# Desiccant cap assembly machine

**Who and why**
- Packers of effervescent tablets buy tubes whose caps hold a desiccant. Their cap suppliers assemble these by hand or on slow machines.
- They need a guarded automatic machine that puts silica gel, a card disc and a spiral into each cap, and turns the cap's rim in to hold the spiral without adhesive.
- We build to order: 36 machines a year.

**The work**
- HDPE cap: 30 mm across, 15 mm high. The disc's ledge is 10.4 mm above the base.
- Disc: 24 mm, from 0.6 mm card on rolls with 76 mm cores.
- Spiral: 22 mm high, foot 23.6 mm across.
- Caps and spirals arrive loose.

**Targets**
- At least 4,500 caps an hour, two shifts a day.
- At least 1.5 g of gel in each cap.
- Caps with a missing part are kept apart from good ones.
- At least 2 hours between card rolls.

**Site**
- Floor space: 5.0 x 2.2 m, feeders included, doors shut.
- Total mass: 2,300 kg at most.
- The main unit rolls by hand through a door 2.1 m high.
- Supply: 380 V three-phase, 50 Hz, 4 kW; air at 0.6 to 0.8 MPa.
- Dry indoor packaging hall, wiped down daily.

**Safety**
- No reach to moving or hot parts while running. Any guard that senses a person keeps its distance from the hazard to ISO 13855.

**Cost and making**
- Build cost: US$45,000 at most. No tooling that 36 machines can't pay back.
- Our shop welds, mills, turns, grinds, folds sheet and assembles. Nearby suppliers cast, mould, extrude, plate, harden, spin and form plastics, and dealers stock automation parts.

The designer's answer:

## Pace and floor space

**1. Four caps at each stop.** At 4,500 an hour a cap has 0.8 s. Warming a rim takes about 0.8 s of contact, 0.4 s of ram travel (30 mm each way at 150 mm/s) and 0.5 s to index: 1.7 s. Two caps a stop allow only 1.6 s. Four allow 3.2 s.

**2. A dial, not a straight line.** The work needs eight stops: cap in, gel, disc, warm, spiral, curl, out, check empty. A press frame is 292 mm wide, so eight stations at that pitch take 2.3 m in line. Two 1.1 m feeder enclosures and 0.7 m of gaps bring that to 5.2 m, over the limit. An 800 mm dial fits a 1,500 x 1,800 mm cell, and the line is 4.43 m long.

The dial is 20 mm aluminium plate with straight rows of four nests, 45 mm apart, 340 mm from its axis. A bought cam indexer locks it at each stop. The nests are open through the dial, so a disc or spiral that finds no cap falls out.

## A flat deck that can be moved

**3. A 25 mm steel deck with a fifth foot.** All stations stand on the deck. Indexer, presses, infeeds and transfer stands are dowelled to it, so it is bought ground on both faces. It weighs about 520 kg. A 40 mm deck would add about 310 kg and use up the whole 2,300 kg. Instead, a post and foot under the indexer take the centre load to the floor, an estimated 6.3 kN on a 15 kN foot. Four 600 kg casters carry the cell when the feet are wound up.

**4. Slotted aluminium profile for cabinet and guard.** A welded frame would need machining after welding. Sawn bars need no tooling, which serves the cost limit. The roof is at 1,880 mm, for the 2.1 m door.

## Getting loose parts into four nests

**5. One bowl and track a side, and a stepping shuttle.** Four tracks would need four outlets from each bowl. A shuttle with four pockets steps past one track instead, and a sensor proves each pocket full. Its 180 mm out in four steps and back at 300 mm/s, with 10 mm ramps, takes 1.5 s, four checks 0.8 s and the pick 0.8 s: 3.1 s, or about 4,600 caps an hour. This sets the machine's pace.

**6. Air-driven transfer heads.** Three alike units lift four grippers by 50 mm and carry them 150 mm. Both positions are fixed, so cylinders and screwed stops replace servo axes. The dial carries no wires.

## Cutting, warming and curling

**7. One press frame, used three times.** An overhead cylinder would fill the space above the dial. Ours hangs under the table and pulls two 40 mm pillars down, so the force closes within the frame. The tools overhang the pillars by 85 mm: 3.2 kN x 85 mm = 272 N m. Over bushes 276 mm apart that is about 490 N a bush, or 0.34 MPa on 40 x 36 mm.

**8. Punches cut in two pairs.** Two discs have 2 x 75.4 x 0.6 = 90 mm² of cut edge. At an assumed 35 N/mm² that is 3.2 kN. Four at once need 6.4 kN, and the 100 mm cylinder gives 4.7 kN. Two punches are therefore 1 mm shorter. Each floats in its retainer and follows a hardened guide bush. Punches and dies are O1 tool steel, for about 4.5 million strokes a year (1,125 an hour, 16 hours, 250 days).

**9. Warm first, then curl.** Brass blocks at 125 °C, just under the cap's melting point, hold sprung PTFE-coated dies. GPO-3 board slows the heat on its way to the crosshead. The springs press each rim nearly alike if cap heights vary.

## Gel and card

**10. Gel by volume.** A 14 mm pocket in a 14.75 mm acetal bar holds 2.27 cm³, about 1.7 g at 0.75 g/cm³. Each lane has its own bar, which stays back when its cap is missing. A 12 litre hopper stands aside, and an air conveyor keeps the doser full.

**11. A 280 mm card roll.** It holds about 95 m. At 27 mm a cycle that makes 14,000 caps, or about 3 hours at full pace.

## What each axis needs and has (air at 0.6 MPa)

- Dial: 2.7 kg m² x 17.4 rad/s² = 47 N m. The servo gives 2.4 x 20 x 3.4 x 0.8 = 130 N m. Tapered rollers carry the turret.
- Traverse: 3.3 kg to 0.4 m/s within 20 mm needs 13 N; it has 158 N. Its 0.26 J of motion meets a 3 J absorber; at 0.8 MPa up to 251 N of thrust adds 0.25 J per millimetre of the absorber's stroke, to be checked on its data sheet.
- Lift: 1 kg, raised to 0.3 m/s within 10 mm, needs about 14 N; has 90 N.
- Gripper jaws: a filled cap weighs under 10 g. The closing spring gives about 7 N, to be tested.
- Shuttle: under 1 kg to 0.3 m/s within 10 mm needs 5 N; has 70 N.
- Dosing slide: has 158 N; the drag of the beads is to be tested.
- Preheater: four springs of 38 N need 152 N of 750 N. Lifting its 25 kg ram takes 245 N of 630 N.
- Former: 4 x 260 N = 1.04 kN of 1.87 kN.
- Card feed: about 20 N at 20 mm radius needs 0.4 N m of 1.4 N m.
- Rewind: 5 N at 140 mm needs 0.7 N m of 0.8 N m.
- Sorter: 0.74 kg at 103 mm needs at most 0.75 N m of 1.8 N m.

## Keeping hands out and faults apart

**12. Fixed panes up to the eaves in the three open bays.** A light curtain would have to stand 200 mm off even if all stopped within 0.1 s, but the unloader's carriage comes within about 80 mm of its bay's pane and the spiral loader's within 24 mm. The panes are cut out round infeeds, slide and chute. Two have top corners notched for door switches; a pane that ended below a switch would leave a gap of 65 mm. Jams are cleared through the doors on either side. Eight doors have switches. The safety relay cuts servo torque, heat and air; check valves then hold rams and lifts. The heater blocks stay hot, and need covers that the model lacks.

**13. Nine sensors over the dial.** Five watch caps pass between stations and four prove the nests empty. A tipping chute drops rejects into a bin before it lets good caps out.

Cables and hoses drop through deck grommets to the controls and two valve manifolds. Only moving heads need loops.

## Making, at 36 a year

- Frame bars: 6063 profile, sawn, drilled and tapped. Straight cuts only.
- Press plates: S235, faced on both sides; bush bores and column seats cut in one set-up.
- Transfer plates, tracks and nest blocks: 6061 plate, cut and milled flat.
- Nests, feed roller and hold-down pins: turned 304, which survives wiping without a coating.
- Cabinet panels and chutes: laser-cut and folded stainless, inner bend radius equal to thickness.
- Panes: laser-cut acrylic.
- Hopper: spun 304, a simple round cone.
- Bought: indexer, motors, cylinders, grippers, rails, feeders, controls and safety units.

## Assembly and service

1. Stand the posts; fit lower rails, floor and controls, then upper rails and panels.
2. Bolt on the deck, level it and set the centre foot.
3. Dowel and bolt the indexer and press frames. Tighten the tables once the pillars run.
4. Lower the dial, then add tools, card feed, doser, feeders and heads, built on the bench.
5. Fit sills, posts and panes, then the hopper, roof and doors. Close the feeder enclosures last.
6. Reset the centre foot under full load; pipe, wire and prove the interlocks.

The card roll comes off over its axle's end, through its own door. Cabinet panels unhook with a key.

## Check against the brief

- 4,500 caps an hour: about 4,600 calculated; to be tested.
- Two shifts: tool and bush life to be tested.
- 1.5 g of gel: about 1.7 g; to be tested with the real gel.
- Faulty caps kept apart: to be tested.
- 2 hours a card roll: met, about 3 hours.
- 5.0 x 2.2 m: met, 4.43 x 1.91 m over breaker box and mains inlet.
- 2.1 m door: met, 1.88 m high.
- Rolling by hand: to be tested. Three casters carry 1,800 kg; the cell is estimated at 1,400 kg.
- 2,300 kg: met, about 2,000 kg.
- 4 kW: to be tested. Servo 750, heaters 1,200, bowls 1,200, vibrators 120 and 24 V supply 480 make 3,750 W. Losses in the drive and the 24 V supply take most of the rest, so the mains socket must stay unused at full load.
- No reach to hazards: missed. The guard has no roof panels, so an arm can reach over its 1,880 mm edge to moving heads about 0.5 m below. An arm can also reach up the discharge chute, through the 55 mm under the pane's tongue, to the unloader's carriage about 0.35 m away. Fixed panels must close the roof, and a tunnel over the chute must keep an arm back, before release; how the hopper is then filled every hour has to be worked out. The model lacks these panels and the tunnel.
- ISO 13855: not shown for the eight switched doors, which it also covers and which have no locks. No guard senses a person; fixed panes stand where a light curtain would lack its 200 mm. How soon all stops once a door is opened is to be tested; a door nearer to a hazard than 1,600 mm/s times that time needs a guard lock.
- Wiped down daily: not shown. Pillars, punches, cutting dies and anvils are bare steel and need an oil film; alcohol crazes acrylic, so the buyer must name the cleaner before the panes are ordered.
- US$45,000: not costed. The parts list and the hopper's spinning tool must be priced before release. Sawn profile, air cylinders and the repeated press frame and transfer unit serve it.

Four more weak spots stay open. One track a side caps the output; if trials fall short of 4,500 an hour, the infeeds need faster slides or a second track. The hopper lasts about an hour; it must grow unless the buyer agrees to fill it so often. Warming time and temperature need trials on real caps. The centre foot must be reset after every move; the buyer has yet to say who can do this.

design.py (build123d, millimetres) builds the pieces and their assembly, and ends with product, the parts list, where each made piece names the folder of its shop programs. Its other words: bodies: what moves as one, the first standing still; joins: how the copies of a body hold; joints: a tree, each at 0 in the pose drawn; stops: copies that meet at the end of a range; couples: gears, screws, belts and cables; cables: drawn only; order: each copy with the way it comes from, and how far; show: about six seconds of the product at work; yearly: how many are made in a year; spec: the ratings, loads, sizes and flows of such a product; drives: what moves each axis; tools: tool points with their payload. Part 1 of 6:

FILE: design.py
"""Desiccant cap assembly machine: an eight-stop dial with four caps a stop, in a guarded cell between two bowl feeders.

The dial turns anticlockwise: caps in, gel in, card disc punched in, rim warmed, spiral set on, rim curled, caps out, nests checked.
The origin is the cabinet's near corner on the floor. At a station, u runs outward from the dial's axis and v along the dial's travel.
"""
import itertools
import math
from collections import defaultdict
from contextlib import contextmanager

from build123d import *


UP, DOWN, PX, NX, PY, NY = (0, 0, 1), (0, 0, -1), (1, 0, 0), (-1, 0, 0), (0, 1, 0), (0, -1, 0)
CENTRE = [(0, 0, 0)]


def pm(size):
    return -size, size


def grid(x, y, z=0):
    """Every point with one of these x, y and z."""
    return list(itertools.product(*(v if isinstance(v, (tuple, list)) else (v,) for v in (x, y, z))))


def ring(d, count, z=0, first=0):
    """Points evenly spaced on a circle."""
    return [(d / 2 * math.cos(a), d / 2 * math.sin(a), z) for a in (math.radians(first + 360 * k / count) for k in range(count))]


def level(points, z, x=0, y=0):
    """The same pattern on another face, shifted by x and y."""
    return [(p[0] + x, p[1] + y, z) for p in points]


# ---------------------------------------------------------------- sizes

# ISO metric threads and their clearance holes
PITCH = {3: 0.5, 4: 0.7, 5: 0.8, 6: 1, 8: 1.25, 10: 1.5, 12: 1.75, 16: 2}
CLEAR = {3: 3.4, 4: 4.5, 5: 5.5, 6: 6.6, 8: 9, 10: 11, 12: 13.5}
HEAD = {3: 5.5, 4: 7, 5: 8.5, 6: 10, 8: 13, 10: 16, 12: 18}
COUNTERBORE = {3: 6.5, 4: 8, 5: 10, 6: 11, 8: 15, 10: 18}
WASHER_T = {5: 1, 8: 1.6, 12: 2.5}  # ISO 7089
LEAD_IN = 0.5
PLATE_BREAK, SHEET_BREAK = 0.5, 0.3  # off the cut edges that a hand meets
SKIM = 0.5  # machined off a rolled or sawn face that is a datum
DOWEL_D, DOWEL_IN = 8, 20  # every station but the doser's is dowelled to the deck
DOWEL_ROOM, DOWEL_PLAY, BLIND_SLOT = 1, 0.02, 11  # a dowel's room each way along its slot, its play across, and a blind slot's depth

# slotted profile, 40 series, slot 8
BAR, SLOT, LIP, SLOT_INSIDE, SLOT_FLOOR, SLOT_DEPTH = 40, 8.2, 4, 20, 14, 11
HALF = BAR / 2
CORE, CORE_TAP, KEY_HOLE, STRIP_T = 6.8, 24, 6.5, 1

# cell
WIDTH, DEPTH, BASE_Z, DECK_Z, DECK_T, ROOF_Z = 1500, 1800, 125, 740, 25, 1880
SHEET = 1.5
BASE_BAR = 2 * BAR
BASE_H = DECK_Z - DECK_T - BASE_Z
PANEL_H, PANEL_Z, PANEL_T, PANEL_GRIP, SQUEEZE = BASE_H - 2 * BASE_BAR, BASE_Z + BASE_H / 2, 2.5, 5, 0.3
FRONT_MULLION, SIDE_MULLION = 350, 1405
MULLIONS = {"front": FRONT_MULLION, "right": SIDE_MULLION, "back": FRONT_MULLION, "left": SIDE_MULLION}
SPAN = WIDTH - 2 * BAR
BEARER_Y, BEARER_NUT_X = (760, 1040), (400, 1200)
CENTRE_POST_AT, CENTRE_BYPASS = (780, 900), (680, 960)  # a fifth post and foot carry the deck under the indexer; where a lead turns to pass it
POST_BOLTS = grid((3 * HALF, WIDTH - 3 * HALF), (3 * HALF, DEPTH - 3 * HALF)) + level([CENTRE_POST_AT], 0, HALF, HALF)
BEARER_BOLTS = grid(BEARER_NUT_X, BEARER_Y)
FOOT_PLATE, FOOT_PLATE_TIP, FOOT_PLATE_T = 270, 90, 12
CASTER_AT, CASTER_HOLES = 125, grid(pm(40), pm(30))  # standard 100 x 85 caster plate
FLOOR_Z, FLOOR_T, FLOOR_EDGE, AIR_HOLE = BASE_Z + BASE_BAR, 3, 28, (160, 1330)
PULL_W, PULL_H, PULL_Z, FRONT_PULL, SIDE_PULL = 104, 62, 80, 335, 310
SERVICE_FACE, SERVICE_FOLD, SERVICE_LIP, SERVICE_GAP, CATCH_IN, CATCH_W, CATCH_T = 3, 16, 6, 2, 100, 30, 6
SERVICE_BAYS = {WIDTH: (FRONT_MULLION + HALF, WIDTH - BASE_BAR, FRONT_PULL), DEPTH: (BASE_BAR, SIDE_MULLION - HALF, SIDE_PULL)}  # by the wall's length: from, to, pulls
NARROW_BAYS = {WIDTH: (BASE_BAR, FRONT_MULLION - HALF), DEPTH: (SIDE_MULLION + HALF, DEPTH - BASE_BAR)}
LATCH_Z, LATCH_SPINDLE, LATCH_HOLES, LATCH_GRIP, LATCH_CAM_T = 163, -30, grid((0, 30), 0), BAR - SERVICE_FACE, 3
BREAKER_Z, BREAKER_HOLES = 32, grid(pm(70), pm(70))
SOCKET_Z, SOCKET_HOLES = -128, grid(pm(30), 0)  # 86-type socket
CONNECTOR_X, CONNECTOR_Z, CONNECTOR_HOLES = 73, -80, grid(pm(16), pm(51.5))  # size 16 B bulkhead housing
FAN_Z, FAN_HOLES, INLET_Z, INLET_HOLES = 60, grid(pm(52.5), pm(52.5)), -100, grid(pm(30), pm(30))  # 120 mm fan, IEC 60309 inlet
AIR_UNIT_Y, AIR_UNIT_HOLES = 1510, pm(40)

# guard
SILL_Z, MID_Z, EAVES_Z = DECK_Z + HALF, 1040, ROOF_Z - BAR
POST_H = EAVES_Z - DECK_Z
TALL, SHORT, LOW = POST_H - BAR, EAVES_Z - MID_Z - HALF, MID_Z - SILL_Z - BAR
BAY_FRONT, BAY_CHUTE, BAY_WIDE, BAY_LEFT, BAY_NARROW, BAY_SCREEN, BAY_BUTTONS = 480, 520, 570, 420, 280, 380, 150
BAY_WINDOW = BAY_WIDE - BAY_BUTTONS - BAR
CORNER_LEFT, CORNER_BACK = 180, 290
POSTS = {"front": (540, 920), "right": (630, 1040, 1360), "back": (540, 1150), "left": (200, 660, 1170, 1780)}  # from each wall's left end, seen from outside
ROOF_RAIL_Y, ROOF_TIE_X = (450, 1300), (500, 1000)
DOOR_GAP, DOOR_BAR, DOOR_T, DOOR_CORE, GROOVE_W, GROOVE_D, GLASS_T = 3, 35, 20, 12, 7, 8, 5
BAY_LEFT_CORNER, BAY_BACK_CORNER = CORNER_LEFT - HALF + GLASS_T / 2 - PANEL_GRIP, CORNER_BACK - 10
HINGE_T, HINGE_W, HINGE_H, HINGE_PITCH, HINGE_NEAR, HINGE_FAR = 6, 31, 56, 30, 250, 380
DOOR_SWING, INFEED_DOOR_SWING = 163, 147  # until the hinges fold shut, or the door lies against the infeed
HINGE_HOLE = HALF + DOOR_GAP / 2
HANDLE_PITCH = 90
BUTTON_Z, BUTTON_HOLE, LEGEND_T = (55, 0, -55), 22.5, 1  # IEC 60947 22 mm operators
SCREEN_AT, SCREEN_W, SCREEN_H, SCREEN_BUTTONS = (0, 60), 192, 138, grid(BUTTON_Z, -70)  # in the back wall, beside the reel door
LIGHT_Y = 165
SWITCH_IN, SWITCH_LOW, SWITCH_LEAD = 16, 63, 16  # a bay pane's notch for a door switch, from the post's middle and the pane's top; how far the switch's lead runs off the post

# the work
PAPER_T = 0.6
CAP_D, CAP_RIM, PLUG_D, CAP_H, DISC_D, SPIRAL_D, SPIRAL_H = 30, 5, 27, 15, 24, 23.6, 22
SPIRAL_BODY, SPIRAL_FOOT, LEDGE_Z, PLUG_Z, CURLED_H, RIM_R = 21, 1.2, 10.4, 12, 13.5, 12.7
CAP_BORE_R, CAP_LEAD, CAP_LEAD_H = DISC_D / 2 + 0.05, 0.3, 1.5  # the cap's mouth leads disc and spiral in
SPIRAL_RISE = LEDGE_Z + PAPER_T  # a spiral is fed at the height at which it is set on the disc
LANE = 45
LANES = tuple(LANE * (k - 1.5) for k in range(4))

# dial and indexer
DIAL_AT, DIAL_D, DIAL_T, DIAL_Z, STOPS, NEST_U = (800, 900), 800, 20, 1060, 8, 340
CAP_LOAD, DOSE, PUNCH, PREHEAT, SPIRAL_LOAD, CURL, UNLOAD, CHECK = STATIONS = tuple(360 * k // STOPS for k in range(STOPS))
SPIGOT_D, DIAL_BOLTS, DIAL_DOWEL = 80, ring(120, 6), ring(120, 1, first=30)
NEST_L, NEST_W, NEST_T, NEST_D, NEST_SPIGOT, NEST_H, NEST_FLOOR = 184, 56, 20, 36, 30, 7, 3
NEST_BORE = 26  # open through the dial: a disc or spiral that finds no cap falls out
NEST_SCREWS, NEST_DOWELS = [(LANE, 19, 0), (-LANE, -19, 0)], [(LANE, -19, 0), (-LANE, 19, 0)]
WORK_Z = DIAL_Z + DIAL_T + NEST_T + NEST_FLOOR
RISER_H, RISER_L, RISER_W = 120, 260, 50
INDEXER_Z = DECK_Z + RISER_H
INDEXER_H, CAM_V, CAM_Z, INDEXER_FEET_V, INDEXER_FEET_U = DIAL_Z - INDEXER_Z, 110, 85, (-140, 220), pm(100)
INDEXER_DOWELS = grid(0, INDEXER_FEET_V)
GEARBOX_L, GEARBOX_HOLES, SERVO_HOLES = 170, grid(pm(50), pm(50)), ring(90, 4, first=45)  # 80 mm servo flange

# transfer units
TRAVERSE, LIFT, JAW_STROKE = 150, 50, 3
CAP_GRIP, SPIRAL_GRIP = 2, 2.85  # where a jaw meets the work; on a spiral it ends on its own stop 0.15 later, at about 6 N
TRAVERSE_STROKE, TRAVERSE_SPARE = 160, 6  # the piston stays off both end caps: two shock absorbers set pick and place
PICK_U = NEST_U + TRAVERSE
PLATE_T = 20
HANDS = {CAP_LOAD: -1, SPIRAL_LOAD: -1, UNLOAD: 1}  # the side of v on which the stand is
STAND_U, STAND_V, STAND_W = 595, 170, 150
SHOE_L, SHOE_W, SHOE_HOLES, STAND_BOLTS = 210, 56, grid(pm(91), pm(18)), pm(45)
STAND_DOWELS, STAND_DOWEL_IN = grid(pm(20), 0), 15  # through the shoe, into stand and deck
BEAM_U, BEAM_L, BEAM_H, BEAM_T, BEAM_Z = 500, 345, 170, 15, 1265
STAND_H = BEAM_Z + BEAM_H / 2 - DECK_Z - PLATE_T
BEAM_FACE, BEAM_BOLTS = STAND_V - PLATE_T / 2 - BEAM_T, grid(pm(50), pm(25))
RAIL_U, RAIL_L, RAIL_Z, RAIL_HOLES = 690, 310, 55, (-140, -60, 20, 100)  # size 15 miniature ball rail, every other hole used
BLOCK_H, BLOCK_AT, BLOCK_HOLES = 16, 224, grid(pm(12.5), pm(12.5))
CARRIAGE_L, CARRIAGE_H, CARRIAGE_T, CARRIAGE_WEB, CARRIAGE_MOUTH = 245, 150, 12, 40, 64
CARRIAGE_ROW, DOG_T, DOG_BOLTS = grid((65, 105, 145, 185), pm(42)), 10, pm(6)
CARRIAGE_V = BEAM_FACE - BLOCK_H - CARRIAGE_T / 2
HEAD_T, LIFT_T, LIFT_Z, LIFT_HOLES = 15, 32, 1267, grid(pm(14), (18, 68))
BRACKET_U, BRACKET_L, BRACKET_H, BRACKET_T, BRACKET_BOLTS, ROD_V, DAMPER_V = 572.5, 60, 52, 15, pm(18), 103, 125
NOSE_D, NOSE_L, ROD_OUT, ROD_THREAD, ROD_NUT = 22, 20, 24, 20, 4  # ISO 6432 bore 20: M22 x 1.5 nose, WF, AM, M8 rod
ROD_EXTRA, LONG_THREAD = 25, 30  # the traverse cylinders are ordered with a longer rod and thread
ABSORBER_L, ABSORBER_OUT, ABSORBER_TIP, ABSORBER_NUT = 54, 4, 6, 4  # M10 x 1
BRACKET_ABSORBERS = [(DAMPER_V - BEAM_FACE, 0, 0), (ROD_V - BEAM_FACE, -RAIL_Z, 0)]
GRIP_BAR_L, GRIP_BAR_W, GRIP_BAR_T, GRIP_BAR_BOLTS, GRIPPER_BOLTS = 172, 30, 12, pm(7), pm(8)
LIFT_PLATE, GRIPPER_H, FINGER_L, FINGER_W, FINGER_BACK = 13, 50, 32, 12, 19
SPIRAL_FINGER_L, SPIRAL_FINGER_W = 20, 16

# infeeds
TRACK_V, TRACK_U, TRACK_L, TRACK_W, TRACK_Z, LINK_L, TRACK_GAP = -2.5 * LANE, 507, 600, 50, 1070, 400, 2
TRACK_STEP = 0.5  # down at each joint, so that no edge catches the work
MOUTH_FLARE, MOUTH_L = 2.5, 30  # each inlet takes up the offset between frames that stand apart
TRACK_FLOOR, LINK_BOLTS = WORK_Z - TRACK_Z + TRACK_STEP, pm(18.5)
TRACK_COVER_HOLES = grid((-250, 0, 250), 20)
INFEED_U, INFEED_V = (445, 990), (-140, 5)
INFEED_BOLTS, INFEED_DOWELS = grid((530, 680), (-15, -60)), grid((530, 680), -38)
GUSSET_L, GUSSET_H, GUSSET_T, GUSSET_V, GUSSET_BOLTS = 170, 95, 15, (-5, -130), (25, 75)
DECK_EDGE = {CAP_LOAD: WIDTH - DIAL_AT[0], SPIRAL_LOAD: DIAL_AT[0]}
VIBRATOR_U, VIBRATOR_Z, VIBRATOR_FEET, VIBRATOR_TOP = 745, 890, grid(pm(125), pm(26)), pm(70)
SHELF_T, LEG_U, LEG_W, LEG_BOLTS = 15, pm(100), 54, pm(15)
LEG_H = VIBRATOR_Z - SHELF_T - DECK_Z - PLATE_T
SLIDE_Z, SLIDE_H, SLIDE_STROKE, SLIDE_BOLTS, PEDESTAL_BOLTS = 1044, 46, 4 * LANE, (-110, -30, 40), (-10, 85)
SLIDE_INSET, PEDESTAL_H = 14, SLIDE_Z - DECK_Z - PLATE_T
SHUTTLE_T, SHUTTLE_BOLTS = 18, grid(pm(LANE / 2), 16)
POCKET_SENSOR_Z, POCKET_PLATE_T, POCKET_PLATE_BOLTS = {"Cap": 1111, "Spiral": 1135}, 10, pm(10)

# feeders
BOWL_R, BOWL_TRACK_R, BOWL_OUTLET, DRIVE_H, DRIVE_FEET = 280, 250, 300, 318, ring(340, 4, first=45)
TUBE, TUBE_WALL, TABLE_X, TABLE_Y, TABLE_Z, TABLE_T, TABLE_LEG_Z, TABLE_TIE_Z, BOWL_OFFSET = 50, 4, 200, 300, 620, 12, 100, 170, 50
BOOTH, BOOTH_Z, BOOTH_H, BOOTH_SHEET_H, BOOTH_REVEAL = 1100, 100, 1300, 734, 6
BOOTH_AT = {SPIRAL_LOAD: (-975, 1165), CAP_LOAD: (2350, 1205)}
BOOTH_SCREWS = grid(pm(BOOTH / 2 - HALF), (-300, 0, 300))
BOOTH_TOP_SCREWS = grid((-340, 0, 340), BOOTH_SHEET_H / 2 + BOOTH_REVEAL - HALF)

# presses
PILLAR_U, PILLAR_V, PILLAR_D, PILLAR_Z, PILLAR_SEAT, BUSH_D = 425, 110, 40, 742, 5, 50
BUSH_OVERSIZE = 0.04  # bought plain bushes in their reamed seats
BUSH_PLAY = 0.1  # a guide bush's D8 bore keeps 0.07 once pressed in, so the pillars run free under a warm crosshead
PRESS_T, COLUMN_D, COLUMN_H, COLUMN_SPIGOT, COLUMN_SPIGOT_L = 24, 30, 252, 22, 4
COLUMNS, PRESS_BOLTS, PRESS_DOWELS = grid(pm(100), 90) + grid(pm(85), -70), grid(pm(55), (90, -70)), grid(pm(125), -70)
PRESS_TOP = DECK_Z + 2 * PRESS_T + COLUMN_H
THROAT = PILLAR_U - NEST_U
YOKE_Z, YOKE_T, YOKE_W, CROSSHEAD_Z = 865, 30, 60, 1225
PILLAR_L = CROSSHEAD_Z + PILLAR_SEAT - PILLAR_Z
RAM = {40: (52, 63, 40, 6, 16, 30), 63: (77, 76, 60, 8, 20, 30), 100: (117, 103, 94, 12, 30, 40)}  # bore: body, length, hole square, thread, rod, stroke
ANVIL_T, ANVIL_BOLTS, SHIM_T = DIAL_Z - PRESS_TOP - 0.3, pm(55), 2  # the anvil clears the dial by 0.3; the shim is peeled to set the depth of a ram
TOOL_L, TOOL_W, TOOL_BOLTS, TOOL_DOWELS = 200, 64, grid(pm(LANE), pm(22)), grid(0, pm(22))
HEATER_T, INSULATOR_T, DIE_D, DIE_H, DIE_COLLAR, SPRING_L = 55, 10, 32, 40, 4, 29
HOT_BORE, PREHEAT_BORE, PREHEAT_LIFT = SPIRAL_BODY + 1.6, 18, 0.6
HOLD_DOWN_D, HOLD_DOWN_L = 12, 110
SPRINGS = {  # outside diameter, wire, active coils, free length, fitted length
    "Die spring": (33, 2.5, 3, 38, SPRING_L - PREHEAT_LIFT),  # 38 N on the rim
    "Curling spring": (33, 3.5, 3, 42, SPRING_L),  # 260 N on the standing rim, 220 N on the finished curl
    "Pusher spring": (16, 1.2, 6, 42, 30),  # 12 N on the disc
    "Brake spring": (18, 1.6, 4, 26, 18),  # 26 N, for 2 to 5 N of strip tension
}
CARTRIDGES, THERMOCOUPLE = [((TOOL_L / 2, -24, 10), NX), ((-TOOL_L / 2, 24, 10), PX)], (0, -TOOL_W / 2, 30)
CARTRIDGE_SCREWS = [(x + 9 * way[0], y, 0) for (x, y, _), way in CARTRIDGES]
DIE_PLATE_Z, DIE_PLATE_T, DIE_BUSH_D, DIE_NOSE, STRIPPER_T, RETAINER_T, PUNCH_L = 1123, 14, 34, 4, 30, 12, 66  # die and punches end 1 above the cap
TUNNEL_H, PUNCH_GUIDE_D, PUNCH_PLAY = 2, 32, 0.1
PUSHER_D, PUSHER_HEAD_D, PUSHER_HEAD, PUSHER_L = 16, 18, 3, 42
PUSHER_SEAT = SPRINGS["Pusher spring"][4] + PUSHER_HEAD - PUNCH_PLAY
DIE_BUSH_R = (DIE_BUSH_D + 0.03) / 2  # pressed in, 0.03 tight, which closes its bore by 0.02
PUNCH_GUIDE_R, PUNCH_GUIDE_BORE = (PUNCH_GUIDE_D + 0.03) / 2, DISC_D + 0.02  # likewise: this fit holds a guide down while the strip is stripped
PUNCH_R, DIE_BORE = DISC_D / 2 - 0.01, DISC_D + 0.1  # a hardened bush guides each punch within 0.01, so it cannot strike across the die gap of 0.05
TOOL_HEAD, TOOL_NECK, SHORT_PUNCH_L = 5, 0.6, PUNCH_L - 1  # two punches cut at a time: 3.2 kN of 4.7
RISER_BOLTS, STRIPPER_BOLTS, STRIPPER_DOWELS, CHEEK_BOLTS = grid(pm(68), -15), grid(pm(94), (-40, 25)), grid(pm(94), -8), (-24, 10)
RISER_DOWELS, DIE_DOWEL_IN = grid(pm(68), 7), 28

# paper feed
PAPER_W, CORE_D, GUIDE_D, GUIDE_L, ROLLER_D, CHEEK_T = 164, 76, 30, 210, 40, 10
PAPER_Z, RETURN_Z = DIE_PLATE_Z + DIE_PLATE_T, 1260
ROLL_D, WASTE_D, CORE_FLARE = 280, 120, 12
IDLER = (550, PAPER_Z - GUIDE_D / 2)
TURN_BARS = [(280, PAPER_Z + PAPER_T + GUIDE_D / 2), (280, RETURN_Z - GUIDE_D / 2)]
FEED, NIP = (570, RETURN_Z - ROLLER_D / 2), (570, RETURN_Z + ROLLER_D / 2)
UNWIND, REWIND = (IDLER[0] + GUIDE_D / 2 + PAPER_T + ROLL_D / 2, 920), (730, 1160)  # a whole roll of waste clears the feed roller by 19 and the door by 10
TIE_BAR, FEED_TOP, NIP_AXLE_D, NIP_SLOT_DEPTH = (555, 1180), NIP[1] + 30, 12, 16
AXLE_D, SPINDLE_D, SLEEVE_WALL, FELT_T = 20, 25, 2.3, 3  # the sleeve runs on the axle with 0.4 of play
BRAKE_END_D, BRAKE_Z = 12, GUIDE_L - FELT_T
AXLE_L = BRAKE_Z + WASHER_T[12] + SPRINGS["Brake spring"][4]
BEARING_D, BEARING_W, SHAFT_SCREW_Z, HUB_R = 47, 16, 9, 22.5  # 3005 bearing
JOURNAL_R, TAIL_R, TAIL_Z = (SPINDLE_D + 0.01) / 2, (12 + 0.01) / 2, GUIDE_L + 2  # m5 seats of the feed roller's 3005 and 6901 bearings
REEL_U, HUB_OUT, MOTOR_HOLES = 665, 20, grid(pm(23.57), pm(23.57))  # NEMA 23 face

# doser and hopper
DOSER_U, DOSER_L, DOSER_Z, DOSER_FLOOR, DOSE_T, DOSE_W, DOSE_D, DOSE_STROKE = 320, 150, 1138, 12, 15, 26, 14, 30  # 2.3 cm3, 1.7 g of gel
DOSER_LEGS, COVER_T, COVER_BOLTS, TROUGH_BOLTS = grid(pm(LANE), -110), 10, grid(pm(92.5), (8, -68)), pm(92.5)
DOSER_END, END_PLATE_BOLTS = NEST_U - DOSER_U - DOSER_L, (-2 * LANE, 0, 2 * LANE)
DOSING_SLIDES = ("dosing slide", "dosing slide 2", "dosing slide 3", "dosing slide 4")
NOZZLE_D, NOZZLE_L, NOZZLE_COLLAR = 18, 25, 2
TROUGH_H, TROUGH_W, TROUGH_OUTLET, TROUGH_LID_T, TROUGH_SEAL_T = 70, 56, 16, 10, 1
VENT_M, VENTS, LEVEL_SENSOR_AT = 26, grid(pm(62), 0), grid(28, 0)
HOPPER_AT, HOPPER_Z, HOPPER_R, HOPPER_FLAT, HOPPER_RIM, HOPPER_ARM, HOPPER_PLATE_T = (1230, 520), 1630, 200, 55, 30, 120, 10
HOPPER_OUTLET, HOPPER_BOLTS, HOPPER_FOOT_BOLTS = 25, ring(90, 4, first=45), grid(pm(30), pm(40))
HOPPER_H = HOPPER_R - HOPPER_FLAT + HOPPER_RIM

# chutes and sensors
SLOPE, PIVOT, SORTER_L, SORTER_SWING, SORTER_BAR, SORTER_BOLTS = 35, (445, 1062), 225, 30, 20, pm(18)
SORTER_FACE, SORTER_TAIL, SORTER_PIN = STAND_V - PLATE_T / 2, -96, 12
SORTER_END = SORTER_FACE - CHEEK_T - 7
SORTER_LEG_V, SORTER_LEG_BOLTS, SORTER_LEG_FOOT = SORTER_TAIL - 2, pm(14), 26
ROCKER_V, ROCKER_ARM, ROCKER_T, ROCKER_BOLTS, STOP_BLOCK_BOLTS = 106, 30, 8, pm(5), pm(14)
HALF_SWING = math.radians(SORTER_SWING / 2)
ROCKER_STOP = (SORTER_BAR / 2 + ROCKER_T) / math.cos(HALF_SWING) + (ROCKER_ARM + ABSORBER_TIP / 2) * math.tan(HALF_SWING)
CHUTE_W, CHUTE_H, CHUTE_FROM, CHUTE_TO, CHUTE_RISE, CHUTE_LEG_U, CHUTE_LEG_HOLES = 150, 90, 231, 545, 5, 710, grid(-22, pm(30))
CHUTE_LEG_T, BIN, BIN_H, BIN_U = 4, 190, 105, 550
SENSOR_U, SENSOR_POST_U, SENSOR_POST_D, SENSOR_Z, SENSOR_ARM_T = 344, 500, 20, 1160, 10
FLY_BY = tuple(a + 180 / STOPS for a in (CAP_LOAD, DOSE, PUNCH, SPIRAL_LOAD, CURL))

# fixed guards of the three bays, in their stations' v and the height above the deck
CAP_PANE_U, CHUTE_PANE_U = WIDTH - BAR - DIAL_AT[0], DIAL_AT[1] - BAR
CAP_PANE_V, CHUTE_PANE_V = [s - DIAL_AT[1] for s in POSTS["right"][:2]], [s - DIAL_AT[0] for s in POSTS["front"]]
SPIRAL_PANE_V = [s - DEPTH + DIAL_AT[1] for s in POSTS["left"][1:3]]
CAP_PANE_SCREWS, CHUTE_PANE_SCREWS = grid(CAP_PANE_V, (60, 530, 1000)), grid(CHUTE_PANE_V, (60, 380, 700, 1000))
SPIRAL_PANE_NUTS = grid(SPIRAL_PANE_V, [POST_H - TALL / 2 + z for z in pm(HINGE_FAR)])
SPIRAL_PANE_SCREWS = [p for z in pm(HINGE_PITCH / 2) for p in level(SPIRAL_PANE_NUTS, GLASS_T, 0, z)]
HOOD_AT, HOOD_L, HOOD_H, HOOD_W, HOOD_SCREWS = (755, 85), 186, 224, 75, pm(60)

# electrics
GROMMET_D = 70
GROMMETS = {"cap infeed": (1410, 970), "cap loader": (1390, 650), "doser": (1250, 1350), "punch": (1070, 1540), "preheater": (350, 1350), "spiral infeed": (190, 830),
            "spiral loader": (210, 1150), "former": (350, 450), "unloader": (1050, 310), "servo": (1150, 440), "buttons": (130, 535), "right door": (1350, 1490),
            "screen": (190, 1640), "light": (110, 110)}
BACKPLATE_AT, BACKPLATE_W, BACKPLATE_H, BACKPLATE_T, BACKPLATE_FEET = (900, 290), 1000, 330, 3, (-450, 0, 450)
DIN_Z, DIN_X, DIN_L, DIN_HOLES, DIN_H = (80, 255), -55, 860, (-420, 420), 7.5  # EN 60715 rail, 35 x 7.5
SERVO_DRIVE_AT, SERVO_DRIVE_HOLES = (440, 200), grid(0, pm(85))
MANIFOLD_AT, MANIFOLD_HOLES, VALVES, VALVE_PITCH = [(500, 900), (1050, 900)], grid(pm(165), 0), 14, 22
CLINCH_D = 6.4  # hole of an M5 self-clinching nut
FLOOR_NUTS = level(grid(BACKPLATE_FEET, -35), 0, *BACKPLATE_AT) + [p for at in MANIFOLD_AT for p in level(MANIFOLD_HOLES, 0, *at)]
BACKPLATE_NUTS = level(grid(DIN_HOLES, DIN_Z), 0, DIN_X) + level(SERVO_DRIVE_HOLES, 0, *SERVO_DRIVE_AT)
FLOOR_VENTS = range(480, 1380, 75)  # the fan's air leaves here, under the controls
DECK_EARTH, HEATER_EARTH, PANEL_EARTH = (260, 380, DECK_T), (LANE, -TOOL_W / 2, 20), (-95, 140)


# ---------------------------------------------------------------- features

FEATURES = []  # each feature as it is cut, for the shop's programs


def feature(kind, **sizes):
    FEATURES.append(dict(sizes, kind=kind))


def block(x, y, z, r=0, mode=Mode.ADD):
    """A block between these limits, its upright edges rounded by r."""
    with BuildSketch(Plane.XY.offset(z[0])) as face:
        with Locations((sum(x) / 2, sum(y) / 2)):
            RectangleRounded(x[1] - x[0], y[1] - y[0], r) if r else Rectangle(x[1] - x[0], y[1] - y[0])
    extrude(face.sketch, z[1] - z[0], mode=mode)


def bosses(points, d, length, way=UP, mode=Mode.ADD):
    with Locations(*(Plane(p, z_dir=way) for p in points)):
        Cylinder(d / 2, length, align=(Align.CENTER, Align.CENTER, Align.MIN), mode=mode)


def hexagon(flats, z, height, mode=Mode.ADD):
    with BuildSketch(Plane.XY.offset(z)) as face:
        RegularPolygon(flats / 2, 6, major_radius=False)
    extrude(face.sketch, height, mode=mode)


def holes(points, d, depth, way=DOWN, kind="drill", lead=0, **more):
    """lead: the width of the chamfer at the mouth."""
    bosses(points, d, depth, way, Mode.SUBTRACT)
    if lead:
        with Locations(*(Plane(p, z_dir=way) for p in points)):
            Cone(d / 2 + lead, d / 2 - 1, lead + 1, align=(Align.CENTER, Align.CENTER, Align.MIN), mode=Mode.SUBTRACT)
    feature(kind, points=points, d=d, depth=depth, way=way, lead=lead, **more)


def reamed(points, d, depth, way=DOWN, lead=LEAD_IN, blind=False):
    holes(points, d, depth, way, "ream", lead, blind=blind)


def tapped(points, m, depth, way=DOWN, pitch=None, blind=False):
    pitch = pitch or PITCH[m]
    core = CORE if m == 8 else m - pitch
    if blind:
        bosses(points, core, depth + 2 * pitch, way, Mode.SUBTRACT)
    holes(points, m, depth, way, "tap", pitch=pitch, core=core, blind=blind)


def counterbored(points, m, depth, way=DOWN, sink=None):
    holes(points, CLEAR[m], depth, way)
    holes(points, COUNTERBORE[m], sink or m + 1, way, "counterbore")


def shape(corners, r=0):
    """A flat outline, its corners rounded by r."""
    with BuildSketch() as face:
        Polygon(*corners, align=None)
        if r:
            fillet(face.vertices(), r)
    return face.sketch


def oblong(x, y, r=0):
    return shape([(x[0], y[0]), (x[1], y[0]), (x[1], y[1]), (x[0], y[1])], r)


def plate(outline, t):
    extrude(outline, t, dir=UP)
    feature("plate", outline=outline, t=t)


def pocket(outline, top, depth, way=DOWN):
    extrude(Pos(0, 0, top) * outline, depth, dir=way, mode=Mode.SUBTRACT)
    feature("pocket", outline=outline, top=top, depth=depth, way=way)


def dowel_slot(at, datum, d, depth, way=DOWN, blind=False):
    """Its flanks clock the piece on a dowel. It points at the datum, the bore that locates the piece, so their distance is free."""
    with BuildSketch(Plane(at, x_dir=Vector(at) - Vector(datum), z_dir=way)) as slot:
        SlotCenterToCenter(2 * DOWEL_ROOM, d + DOWEL_PLAY)
    extrude(slot.sketch, depth, mode=Mode.SUBTRACT)
    with BuildSketch(*slot.workplanes) as mouth:
        SlotCenterToCenter(2 * DOWEL_ROOM, d + DOWEL_PLAY + 2 * LEAD_IN)
    extrude(mouth.sketch, LEAD_IN, taper=45, mode=Mode.SUBTRACT)
    feature("slot", points=[at], outline=slot.sketch, d=d, depth=depth, way=way, lead=LEAD_IN, blind=blind)


def hole_and_slot(points, d, depth, way=DOWN):
    """Through the piece that is set onto a pair of dowels."""
    datum, clock = points
    reamed([datum], d, depth, way)
    dowel_slot(clock, datum, d, depth, way)


def break_edges(part, size):
    """A chamfer on both faces of a flat piece, round its outline and the windows that it has so far."""
    levels = part.edges().group_by(Axis.Z)
    chamfer(levels[0] + levels[-1], size)
    feature("edge break", size=size)


def turned(profile, mode=Mode.ADD):
    """A body of revolution about z through the points (radius, z)."""
    revolve(Plane.XZ * shape(profile), Axis.Z, mode=mode)
    feature("turned", profile=profile)


def folded(corners, t, flanges, corner=0):
    """A flat of sheet with flanges, bent to an inner radius of t. flanges: {edge: [(angle, straight length), ...]}, edges counted anticlockwise."""
    extrude(shape(corners), t, dir=UP)
    for edge, legs in flanges.items():
        a, b = Vector(corners[edge]), Vector(corners[(edge + 1) % len(corners)])
        width, along = (b - a).length, (b - a).normalized()
        place = Plane(a, x_dir=along.cross(Vector(UP)), z_dir=UP).location
        for k, (angle, length) in enumerate(legs):
            centre = 2 * t if angle > 0 else -t
            revolve(place * (Plane.YZ * oblong((0, width), (0, t))), Axis((0, 0, centre), NY if angle > 0 else PY).located(place), abs(angle))
            place = place * Pos(0, 0, centre) * Rot(0, -angle, 0) * Pos(0, 0, -centre)
            with BuildSketch() as leg:
                Rectangle(length, width, align=Align.MIN)
                if corner and k == len(legs) - 1:
                    fillet(leg.vertices().group_by(Axis.X)[-1], corner)
            extrude(place * leg.sketch, t)
            place = place * Pos(length, 0, 0)
    feature("folded", corners=corners, t=t, flanges=flanges, corner=corner)


def tray(w, h, depth, edges=(2, 6, 0, 4), lip=0, t=SHEET):
    """Sheet folded up along these edges (0 below, 2 right, 4 above, 6 left) to these outer sizes. lip: the lower flange turns outward again."""
    x, y = w / 2 - 2 * t, h / 2 - 2 * t
    corners = [(t - x, -y), (x - t, -y), (x, t - y), (x, y - t), (x - t, y), (t - x, y), (-x, y - t), (-x, t - y)]
    folded(corners, t, {edge: [(90, depth - 4 * t), (-90, lip)] if lip and edge == 0 else [(90, depth - 2 * t)] for edge in edges})


def slotted_bar(length, nx=1, ny=1):
    """A length of slotted profile along z, nx by ny modules. Gives its cores."""
    xs, ys = ([BAR * (k - (n - 1) / 2) for k in range(n)] for n in (nx, ny))
    taper = SLOT_DEPTH - (SLOT_INSIDE - SLOT_FLOOR) / 2
    side = [(SLOT / 2, 0), (SLOT / 2, LIP), (SLOT_INSIDE / 2, LIP), (SLOT_INSIDE / 2, taper), (SLOT_FLOOR / 2, SLOT_DEPTH)]
    mouths = [Location((x, -s * ny * HALF), 90 - 90 * s) for x in xs for s in pm(1)] + [Location((s * nx * HALF, y), 90 * s) for y in ys for s in pm(1)]
    with BuildSketch() as section:
        RectangleRounded(nx * BAR, ny * BAR, 2)
        with Locations(*mouths):
            Polygon(*side, *((-x, y) for x, y in side[::-1]), align=None, mode=Mode.SUBTRACT)
        with Locations(*grid(xs, ys)):
            Circle(CORE / 2, mode=Mode.SUBTRACT)
        with Locations(*grid(pm(nx * HALF - 5), pm(ny * HALF - 5))):
            Rectangle(6, 6, mode=Mode.SUBTRACT)
        if ny > 1:
            Rectangle(nx * BAR - 6, 15, mode=Mode.SUBTRACT)
        if nx > 1:
            for w, h in ((15, 74), (52, 24), (24, 52)):
                Rectangle(w, h, mode=Mode.SUBTRACT)
    plate(section.sketch, length)
    return grid(xs, ys)


def tapped_ends(points, length, m=8, depth=CORE_TAP):
    tapped(points, m, depth, UP, blind=True)
    tapped(level(points, length), m, depth, DOWN, blind=True)


def key_holes(ys, zs):
    """Ways for the key to the core screws of the bars that butt against this one."""
    holes(grid(HALF, ys, zs), KEY_HOLE, BAR, NX)


def bolt_ways(zs, height=BAR):
    """A bolt passes down through the bar; its head goes through the lips and bears on the slot's floor."""
    holes(grid(0, height / 2, zs), COUNTERBORE[8], LIP + 1, NY, lead=SHEET_BREAK)
    holes(grid(0, height / 2 - SLOT_DEPTH, zs), CLEAR[8], height - SLOT_DEPTH, NY)


# ---------------------------------------------------------------- cabinet

def make_base_post():
    levels = (HALF, BAR + HALF, BASE_H - BAR - HALF, BASE_H - HALF)
    with BuildPart() as part:
        tapped(slotted_bar(BASE_H, 2, 2), 8, 15, UP, blind=True)
        tapped([(HALF, HALF, BASE_H)], 8, CORE_TAP, blind=True)
        holes(grid(-BAR, -HALF, levels), KEY_HOLE, BAR, PX)
        holes(grid(BAR, -HALF, levels), KEY_HOLE, BAR, NX)
        holes(grid(-HALF, -BAR, levels), KEY_HOLE, BAR, PY)
        holes(grid(-HALF, BAR, levels), KEY_HOLE, BAR, NY)
    return part.part


def base_rail(wall, mullion, bearers=()):
    length = wall - 2 * BASE_BAR
    with BuildPart() as part:
        tapped_ends(slotted_bar(length, 1, 2), length)
        bolt_ways(mullion - BASE_BAR, BASE_BAR)
        if bearers:
            key_holes(pm(HALF), [y - BASE_BAR for y in bearers])
    return part.part


def plain_bar(length, ny=1, bolts=(), keys=()):
    with BuildPart() as part:
        tapped_ends(slotted_bar(length, 1, ny), length)
        if bolts:
            bolt_ways(bolts)
        if keys:
            key_holes(0, keys)
    return part.part


def make_base_front_rail():
    return base_rail(WIDTH, FRONT_MULLION)


def make_base_side_rail():
    return base_rail(DEPTH, SIDE_MULLION, BEARER_Y)


def make_bearer():
    return plain_bar(SPAN, 2)


def make_base_mullion():
    return plain_bar(PANEL_H)


def make_foot_plate():
    with BuildPart() as part:
        plate(shape([(0, 0), (FOOT_PLATE, 0), (FOOT_PLATE, FOOT_PLATE_TIP), (FOOT_PLATE_TIP, FOOT_PLATE), (0, FOOT_PLATE)], 3), FOOT_PLATE_T)
        holes(grid((HALF, 3 * HALF), (HALF, 3 * HALF), FOOT_PLATE_T), CLEAR[8], FOOT_PLATE_T)
        tapped([(BAR, BAR, FOOT_PLATE_T)], 16, FOOT_PLATE_T)
        tapped(level(CASTER_HOLES, FOOT_PLATE_T, CASTER_AT, CASTER_AT), 8, FOOT_PLATE_T)
    return part.part


def make_centre_foot_plate():
    with BuildPart() as part:
        plate(oblong(pm(BAR), pm(BAR), 3), FOOT_PLATE_T)
        holes(grid(pm(HALF), pm(HALF), FOOT_PLATE_T), CLEAR[8], FOOT_PLATE_T)
        tapped(level(CENTRE, FOOT_PLATE_T), 16, FOOT_PLATE_T)
    return part.part


def on_deck(angle, points, u=0, v=0, across=False):
    """Where a station's pattern meets the deck. across: the pattern's x runs along v and its y inward."""
    place = Pos(*DIAL_AT) * Rot(0, 0, angle) * Pos(u, v, DECK_T) * Rot(0, 0, 90 * across)
    return [tuple((place * Pos(p[0], p[1])).position) for p in points]


def make_deck():
    """The datum of the indexer and of every station. It is larger than the mill, so its plate is bought Blanchard ground on both faces, flat within 0.1."""
    sill_bolts = [WALLS[wall].point((start + s, HALF, DECK_T)) for wall, start, width, _ in SILLS for s in hold_downs(width)]
    stands = [(angle, STAND_U, hand * STAND_V) for angle, hand in HANDS.items()] + [(PUNCH, REEL_U, -(GUIDE_L + PLATE_T) / 2)]
    shoes, shoe_dowels = ([p for angle, u, v in stands for p in on_deck(angle, pattern, u, v)] for pattern in (SHOE_HOLES, STAND_DOWELS))
    infeeds, infeed_dowels = ([p for angle in DECK_EDGE for p in on_deck(angle, pattern)] for pattern in (INFEED_BOLTS, INFEED_DOWELS))
    presses, press_dowels = ([p for angle in (PUNCH, PREHEAT, CURL) for p in on_deck(angle, pattern, PILLAR_U, across=True)] for pattern in (PRESS_BOLTS, PRESS_DOWELS))
    posts = [p for angle in (*FLY_BY, CHECK) for p in on_deck(angle, CENTRE, SENSOR_POST_U)] + on_deck(DOSE, DOSER_LEGS, NEST_U, across=True)
    with BuildPart() as part:
        plate(oblong((0, WIDTH), (0, DEPTH), 3), DECK_T)
        break_edges(part, PLATE_BREAK)
        holes(level(GROMMETS.values(), DECK_T), GROMMET_D, DECK_T)
        holes([p for angle in (PUNCH, PREHEAT, CURL) for p in on_deck(angle, grid(PILLAR_U, pm(PILLAR_V)))], PILLAR_D + 6, DECK_T)
        holes(level(POST_BOLTS + BEARER_BOLTS, DECK_T), CLEAR[8], DECK_T)
        reamed(on_deck(CHECK, INDEXER_DOWELS) + shoe_dowels + infeed_dowels + press_dowels, DOWEL_D, DECK_T)
        tapped(on_deck(UNLOAD, CHUTE_LEG_HOLES, CHUTE_LEG_U) + on_deck(UNLOAD, grid(SORTER_LEG_BOLTS, -SORTER_LEG_FOOT), PIVOT[0], SORTER_LEG_V), 6, 14, blind=True)
        tapped(sill_bolts + shoes + infeeds + level(HOPPER_FOOT_BOLTS, DECK_T, HOPPER_AT[0] + HOPPER_ARM, HOPPER_AT[1]), 8, DECK_T)
        tapped(presses + posts, 10, DECK_T)
        tapped([DECK_EARTH], 5, 11, blind=True)
        tapped(on_deck(CHECK, grid(INDEXER_FEET_U, INDEXER_FEET_V)), 12, DECK_T)
        tapped(grid(0, [AIR_UNIT_Y + y for y in AIR_UNIT_HOLES], DECK_T / 2), 6, 12, PX, blind=True)
    return part.part


def make_cabinet_floor():
    with BuildPart() as part:
        with BuildSketch(mode=Mode.PRIVATE) as outline:
            with Locations((WIDTH / 2, DEPTH / 2)):
                Rectangle(WIDTH - 2 * FLOOR_EDGE, DEPTH - 2 * FLOOR_EDGE)
            with Locations(*grid((BAR, WIDTH - BAR), (BAR, DEPTH - BAR))):
                Rectangle(BASE_BAR + 4, BASE_BAR + 4, mode=Mode.SUBTRACT)
            with Locations(*(WALLS[wall].point((s, HALF, 0)) for wall, s in MULLIONS.items())):
                Rectangle(BAR + 4, BAR + 4, mode=Mode.SUBTRACT)
        plate(outline.sketch, FLOOR_T)
        for x in FLOOR_VENTS:
            pocket(oblong((x - 4, x + 4), (70, 220), 1), FLOOR_T, FLOOR_T)
        pocket(Pos(*CENTRE_POST_AT) * oblong(pm(BAR + 2), pm(BAR + 2), 1), FLOOR_T, FLOOR_T)
        break_edges(part, SHEET_BREAK)
        holes(grid(BEARER_NUT_X, BEARER_Y, FLOOR_T), CLEAR[8], FLOOR_T)
        holes(level([AIR_HOLE], FLOOR_T), GROMMET_D, FLOOR_T)
        reamed(level(FLOOR_NUTS, FLOOR_T), CLINCH_D, FLOOR_T, lead=0)
    return part.part


def slot_panel(w, h, t=PANEL_T):
    """A panel for a bay w by h; its edges reach into the slots of the bars round it."""
    plate(oblong(pm(w / 2 + PANEL_GRIP), pm(h / 2 + PANEL_GRIP)), t)


def catch_places(wall_length):
    start, end, _ = SERVICE_BAYS[wall_length]
    return start + CATCH_IN, end - CATCH_IN, sum(NARROW_BAYS[wall_length]) / 2 - BAR


def cabinet_panel(start, end, latches=(0,)):
    """Its lip hooks into the lower rail's slot; its top lies on magnetic catches, and key latches lock it behind the upper rail."""
    tray(end - start - 2 * SERVICE_GAP, PANEL_H - SERVICE_GAP, SERVICE_FOLD, (0, 4, 2, 6), SERVICE_LIP)
    holes([p for x in latches for p in level(LATCH_HOLES, SHEET, x, LATCH_Z)], CLEAR[4], SHEET)
    holes(level(grid(latches, LATCH_Z), SHEET, LATCH_SPINDLE), 20, SHEET)


def service_panel(wall_length):
    start, end, pull = SERVICE_BAYS[wall_length]
    with BuildPart() as part:
        cabinet_panel(start, end, pm(pull))
        for x in pm(pull):
            pocket(Pos(x, PULL_Z) * oblong(pm(PULL_W / 2), pm(PULL_H / 2), 3), SHEET, SHEET)
    return part.part


def make_front_panel():
    return service_panel(WIDTH)


def make_side_panel():
    return service_panel(DEPTH)


def make_breaker_panel():
    with BuildPart() as part:
        cabinet_panel(*NARROW_BAYS[WIDTH])
        holes(level(BREAKER_HOLES, SHEET, 0, BREAKER_Z) + level(SOCKET_HOLES, SHEET, 0, SOCKET_Z), CLEAR[4], SHEET)
        holes(grid(0, (BREAKER_Z, SOCKET_Z), SHEET), 46, SHEET)
    return part.part


def make_inlet_panel():
    with BuildPart() as part:
        cabinet_panel(*NARROW_BAYS[WIDTH])
        holes(level(FAN_HOLES, SHEET, 0, FAN_Z) + level(INLET_HOLES, SHEET, 0, INLET_Z), CLEAR[4], SHEET)
        holes([(0, FAN_Z, SHEET)], 114, SHEET)
        holes([(0, INLET_Z, SHEET)], 46, SHEET)
    return part.part


def make_connector_panel():
    with BuildPart() as part:
        cabinet_panel(*NARROW_BAYS[DEPTH])
        for x in pm(CONNECTOR_X):
            pocket(Pos(x, CONNECTOR_Z) * oblong(pm(17.5), pm(43), 3), SHEET, SHEET)
            holes(level(CONNECTOR_HOLES, SHEET, x, CONNECTOR_Z), CLEAR[4], SHEET)
    return part.part


def make_backplate():
    t, x = BACKPLATE_T, BACKPLATE_W / 2
    with BuildPart() as part:
        folded([(-x, 2 * t), (x, 2 * t), (x, BACKPLATE_H), (-x, BACKPLATE_H)], t, {0: [(90, 50)]}, 5)
        reamed(level(BACKPLATE_NUTS, t), CLINCH_D, t, lead=0)
        holes(grid(BACKPLATE_FEET, t, 35), CLEAR[5], t, NY)
    return part.part


# ---------------------------------------------------------------- guard

def post(length, rails, tapped_top=False):
    with BuildPart() as part:
        cores = slotted_bar(length)
        key_holes(0, rails)
        holes(grid(0, HALF, rails), KEY_HOLE, BAR, NY)
        if tapped_top:
            tapped(level(cores, length), 8, CORE_TAP, blind=True)
    return part.part


def make_guard_post():
    return post(POST_H, (HALF, MID_Z - DECK_Z), tapped_top=True)


def make_tall_post():
    return post(POST_H + BAR, (HALF, MID_Z - DECK_Z, POST_H + HALF))


def hold_downs(width):
    """Where bolts pass through a sill."""
    edge = BAY_BUTTONS + HALF if width == BAY_WIDE else 60
    return edge, width - edge


def sill(width):
    return plain_bar(width, bolts=hold_downs(width))


def make_front_sill():
    return sill(BAY_FRONT)


def make_chute_sill():
    return sill(BAY_CHUTE)


def make_wide_sill():
    return sill(BAY_WIDE)


def make_left_sill():
    return sill(BAY_LEFT)


def make_narrow_sill():
    return sill(BAY_NARROW)


def make_screen_sill():
    return sill(BAY_SCREEN)


def make_left_corner_sill():
    """Its free end takes an end cap in the plain core."""
    with BuildPart() as part:
        tapped(level(slotted_bar(CORNER_LEFT), CORNER_LEFT), 8, CORE_TAP, blind=True)
        bolt_ways(hold_downs(CORNER_LEFT))
    return part.part


def make_back_corner_sill():
    return sill(CORNER_BACK)


def make_guard_mullion():
    return plain_bar(LOW)


def make_left_eaves():
    with BuildPart() as part:
        slotted_bar(DEPTH)
        bolt_ways(POSTS["left"])
        key_holes(0, [HALF, DEPTH - HALF] + [DEPTH - y for y in ROOF_RAIL_Y])
    return part.part


def make_right_eaves():
    return plain_bar(DEPTH - 2 * BAR, bolts=[s - BAR for s in POSTS["right"]], keys=[y - BAR for y in ROOF_RAIL_Y])


def make_front_eaves():
    return plain_bar(SPAN, bolts=[s - BAR for s in POSTS["front"]], keys=[x - BAR for x in ROOF_TIE_X])


def make_back_eaves():
    return plain_bar(SPAN, bolts=[s - BAR for s in POSTS["back"]], keys=[x - BAR for x in ROOF_TIE_X])


def make_roof_rail():
    return plain_bar(SPAN, keys=[x - BAR for x in ROOF_TIE_X])


def make_front_roof_tie():
    return plain_bar(ROOF_RAIL_Y[0] - HALF - BAR)


def make_back_roof_tie():
    return plain_bar(DEPTH - ROOF_RAIL_Y[1] - HALF - BAR)


def fixed_pane(w, h):
    with BuildPart() as part:
        slot_panel(w, h, GLASS_T)
    return part.part


def make_window_pane():
    return fixed_pane(BAY_WINDOW, LOW)


def make_wide_pane():
    return fixed_pane(BAY_WIDE, LOW)


def make_left_pane():
    return fixed_pane(BAY_LEFT, LOW)


def make_left_corner_pane():
    return fixed_pane(BAY_LEFT_CORNER, TALL)

def make_back_corner_pane():
    """Its tongue reaches between the left sill and eaves to the left corner pane, to which it is cemented."""
    x, y, tip, waist = BAY_BACK_CORNER / 2 + PANEL_GRIP, TALL / 2 + PANEL_GRIP, BAY_BACK_CORNER / 2 - CORNER_BACK - HALF + GLASS_T / 2, TALL / 2 - 3
    with BuildPart() as part:
        plate(shape([(x, -y), (x, y), (-x, y), (-x, waist), (tip, waist), (tip, -waist), (-x, -waist), (-x, -y)], 1), GLASS_T)
        pocket(Pos(*SCREEN_AT) * oblong(pm(SCREEN_W / 2), pm(SCREEN_H / 2), 2), GLASS_T, GLASS_T)
        holes(level(SCREEN_BUTTONS, GLASS_T), BUTTON_HOLE, GLASS_T)
    return part.part


def make_button_panel():
    with BuildPart() as part:
        slot_panel(BAY_BUTTONS, LOW)
        holes(grid(0, BUTTON_Z, PANEL_T), BUTTON_HOLE, PANEL_T)
    return part.part


def make_screen_panel():
    with BuildPart() as part:
        slot_panel(BAY_SCREEN, TALL)
    return part.part


def make_cap_bay_pane():
    """It shuts the bay round the infeed and the loader. One top corner is notched for a door switch."""
    left, right, top = CAP_PANE_V[0] - 18, CAP_PANE_V[1] + 18, POST_H - 2
    notch = [(CAP_PANE_V[0] + SWITCH_IN, top), (CAP_PANE_V[0] + SWITCH_IN, top - SWITCH_LOW), (left, top - SWITCH_LOW)]
    vibrator, beam = TRACK_Z - DECK_Z - 16, BEAM_Z + BEAM_H / 2 - DECK_Z + 4
    slot = [(-200, 2), (-200, PLATE_T + 2), (-182, PLATE_T + 2), (-182, beam), (-84, beam), (-84, vibrator), (-68, vibrator), (-68, PLATE_T + 2), (7, PLATE_T + 2), (7, 2)]
    with BuildPart() as part:
        plate(shape([(left, 2), *slot, (right, 2), (right, top), *notch], 3), GLASS_T)
        holes(level(CAP_PANE_SCREWS, GLASS_T), CLEAR[6], GLASS_T)
    return part.part


def make_slide_hood():
    """It covers the end of the cap loader's slide, which stands out of the cell."""
    with BuildPart() as part:
        tray(HOOD_L, HOOD_H, HOOD_W, (0, 4, 2))
        holes(grid(HOOD_SCREWS, HOOD_H / 2, HOOD_W - BEAM_T / 2), CLEAR[5], SHEET, NY)
    return part.part


def make_spiral_bay_pane():
    """It shuts the bay round the infeed and the loader's slide. It is lowered over the infeed, and then pushed in over the slide's end."""
    left, right, top = SPIRAL_PANE_V[0] - 18, SPIRAL_PANE_V[1] + 18, POST_H - 2
    base, vibrator, lane, beam = PLATE_T + 10, TRACK_Z - DECK_Z - 16, TRACK_Z - DECK_Z + 75, BEAM_Z - DECK_Z
    steps = [(-158, 2), (-158, vibrator), (-141, vibrator), (-141, lane), (-84, lane), (-84, vibrator), (-68, vibrator), (-68, base), (7, base), (7, 2)]
    with BuildPart() as part:
        plate(shape([(left, 2), *steps, (right, 2), (right, top), (left, top)], 3), GLASS_T)
        pocket(Pos(-BEAM_FACE, beam) * oblong((-BEAM_T - 2, 2), pm(BEAM_H / 2 + 2), 3), GLASS_T, GLASS_T)
        for z in pm(RAIL_Z):
            pocket(Pos(-BEAM_FACE, beam + z) * oblong((-5, 12), pm(9.5), 1), GLASS_T, GLASS_T)
        holes([(-ROD_V, beam, GLASS_T)], 30, GLASS_T)
        holes(SPIRAL_PANE_SCREWS, CLEAR[6], GLASS_T)
    return part.part


def make_chute_bay_pane():
    """It shuts the bay; its tongue hangs into the chute and lets a finished cap pass. Both top corners are notched for door switches."""
    left, right, top = CHUTE_PANE_V[0] - 18, CHUTE_PANE_V[1] + 18, POST_H - 2
    near, far, low = CHUTE_PANE_V[0] + SWITCH_IN, CHUTE_PANE_V[1] - SWITCH_IN, top - SWITCH_LOW
    head = [(right, low), (far, low), (far, top), (near, top), (near, low), (left, low)]
    side = [(CHUTE_W / 2 - 7, 108), (CHUTE_W / 2 - 7, 156), (CHUTE_W / 2 + 3, 156), (CHUTE_W / 2 + 3, 2)]
    with BuildPart() as part:
        plate(shape([(left, 2), *((-v, z) for v, z in side[::-1]), *side, (right, 2), *head], 3), GLASS_T)
        holes(level(CHUTE_PANE_SCREWS, GLASS_T), CLEAR[6], GLASS_T)
    return part.part


def door_bar(length):
    """Door profile along z: closed faces, a glazing groove toward +x and a core for M6."""
    with BuildSketch() as section:
        RectangleRounded(DOOR_BAR, DOOR_T, 1, align=(Align.MIN, Align.CENTER))
        with Locations((DOOR_BAR, 0)):
            Rectangle(2 * GROOVE_D, GROOVE_W, mode=Mode.SUBTRACT)
        with Locations((DOOR_CORE, 0)):
            Circle(2.5, mode=Mode.SUBTRACT)
    plate(section.sketch, length)


def stile(opening, hinges=0):
    length = opening - 2 * DOOR_GAP
    corners = grid(0, 0, (DOOR_CORE, length - DOOR_CORE))
    fixings = [h + p for h in pm(hinges) for p in pm(HINGE_PITCH / 2)] if hinges else pm(HANDLE_PITCH / 2)
    with BuildPart() as part:
        door_bar(length)
        holes(corners, CLEAR[6], DOOR_BAR, PX, lead=(13.5 - CLEAR[6]) / 2)  # countersunk for ISO 10642
        tapped(grid(HALF, -DOOR_T / 2, [length / 2 + z for z in fixings]), 5, 12, PY, blind=True)
    return part.part


def make_tall_hinge_stile():
    return stile(TALL, HINGE_FAR)


def make_corner_hinge_stile():
    return stile(TALL, HINGE_NEAR)


def make_short_hinge_stile():
    return stile(SHORT, HINGE_NEAR)


def make_tall_handle_stile():
    return stile(TALL)


def make_short_handle_stile():
    return stile(SHORT)


def door_rail(bay):
    length = bay - 2 * DOOR_GAP - 2 * DOOR_BAR
    with BuildPart() as part:
        door_bar(length)
        tapped_ends([(DOOR_CORE, 0, 0)], length, 6, 18)
    return part.part


def make_front_door_rail():
    return door_rail(BAY_FRONT)


def make_chute_door_rail():
    return door_rail(BAY_CHUTE)


def make_wide_door_rail():
    return door_rail(BAY_WIDE)


def make_left_door_rail():
    return door_rail(BAY_LEFT)


def make_narrow_door_rail():
    return door_rail(BAY_NARROW)


def glazing(opening):
    """From groove floor to groove floor of a door."""
    return opening - 2 * (DOOR_GAP + DOOR_BAR - GROOVE_D)


def door_pane(bay, opening):
    with BuildPart() as part:
        plate(oblong(pm(glazing(bay) / 2 - 1), pm(glazing(opening) / 2 - 1)), GLASS_T)
    return part.part


def make_front_door_pane():
    return door_pane(BAY_FRONT, TALL)


def make_chute_door_pane():
    return door_pane(BAY_CHUTE, TALL)


def make_wide_door_pane():
    return door_pane(BAY_WIDE, SHORT)


def make_back_door_pane():
    return door_pane(BAY_WIDE, TALL)


def make_left_door_pane():
    return door_pane(BAY_LEFT, SHORT)


def make_narrow_door_pane():
    return door_pane(BAY_NARROW, TALL)


# ---------------------------------------------------------------- dial

def make_indexer_riser():
    with BuildPart() as part:
        plate(oblong(pm(RISER_L / 2), (0, RISER_H)), RISER_W)
        holes(grid(INDEXER_FEET_U, RISER_H, RISER_W / 2), CLEAR[12], RISER_H, NY)
        for y, way in ((0, PY), (RISER_H, NY)):
            reamed([(0, y, RISER_W / 2)], DOWEL_D, DOWEL_IN + 2, way, blind=True)
    return part.part


def make_dial():
    """Precision-milled tooling plate, flat within 0.2."""
    def at_nests(points):
        return [tuple((Rot(0, 0, a) * Pos(NEST_U - y, x, DIAL_T)).position) for a in STATIONS for x, y, _ in points]
    with BuildPart() as part:
        with BuildSketch(mode=Mode.PRIVATE) as outline:
            Circle(DIAL_D / 2)
        plate(outline.sketch, DIAL_T)
        reamed(CENTRE, SPIGOT_D, DIAL_T, UP)
        holes(level(DIAL_BOLTS, DIAL_T), CLEAR[10], DIAL_T)
        holes(at_nests(grid(LANES, 0)), NEST_BORE + 2, DIAL_T)
        dowel_slot(*DIAL_DOWEL, *CENTRE, 6, BLIND_SLOT, UP, blind=True)
        reamed(at_nests(NEST_DOWELS), 6, DIAL_T)
        tapped(at_nests(NEST_SCREWS), 6, DIAL_T)
    return part.part


def make_nest_block():
    datum, clock = NEST_DOWELS
    with BuildPart() as part:
        plate(oblong(pm(NEST_L / 2), pm(NEST_W / 2), 5), NEST_T)
        reamed(grid(LANES, 0, NEST_T), NEST_SPIGOT, NEST_T)
        reamed([datum], 6, NEST_T, UP)
        dowel_slot(clock, datum, 6, BLIND_SLOT, UP, blind=True)
        counterbored(level(NEST_SCREWS, NEST_T), 6, NEST_T)
    return part.part


def make_nest():
    spigot, seat = NEST_SPIGOT / 2 + 0.02, CAP_D / 2 + 0.1  # pressed down onto its shoulder, 0.04 tight; the cap has 0.2 of play
    with BuildPart() as part:
        turned([(NEST_BORE / 2, -14), (spigot - 0.6, -14), (spigot, -13), (spigot, 0), (NEST_D / 2, 0), (NEST_D / 2, NEST_H),
                (seat + 1, NEST_H), (seat, NEST_H - 1.5), (seat, NEST_FLOOR), (NEST_BORE / 2, NEST_FLOOR)])
    return part.part


# ---------------------------------------------------------------- transfer units

def make_stand_shoe():
    with BuildPart() as part:
        plate(oblong(pm(SHOE_L / 2), pm(SHOE_W / 2), 3), PLATE_T)
        holes(SHOE_HOLES, CLEAR[8], PLATE_T, UP)
        counterbored(grid(STAND_BOLTS, 0), 10, PLATE_T, UP)
        reamed(STAND_DOWELS, DOWEL_D, PLATE_T, UP)
    return part.part
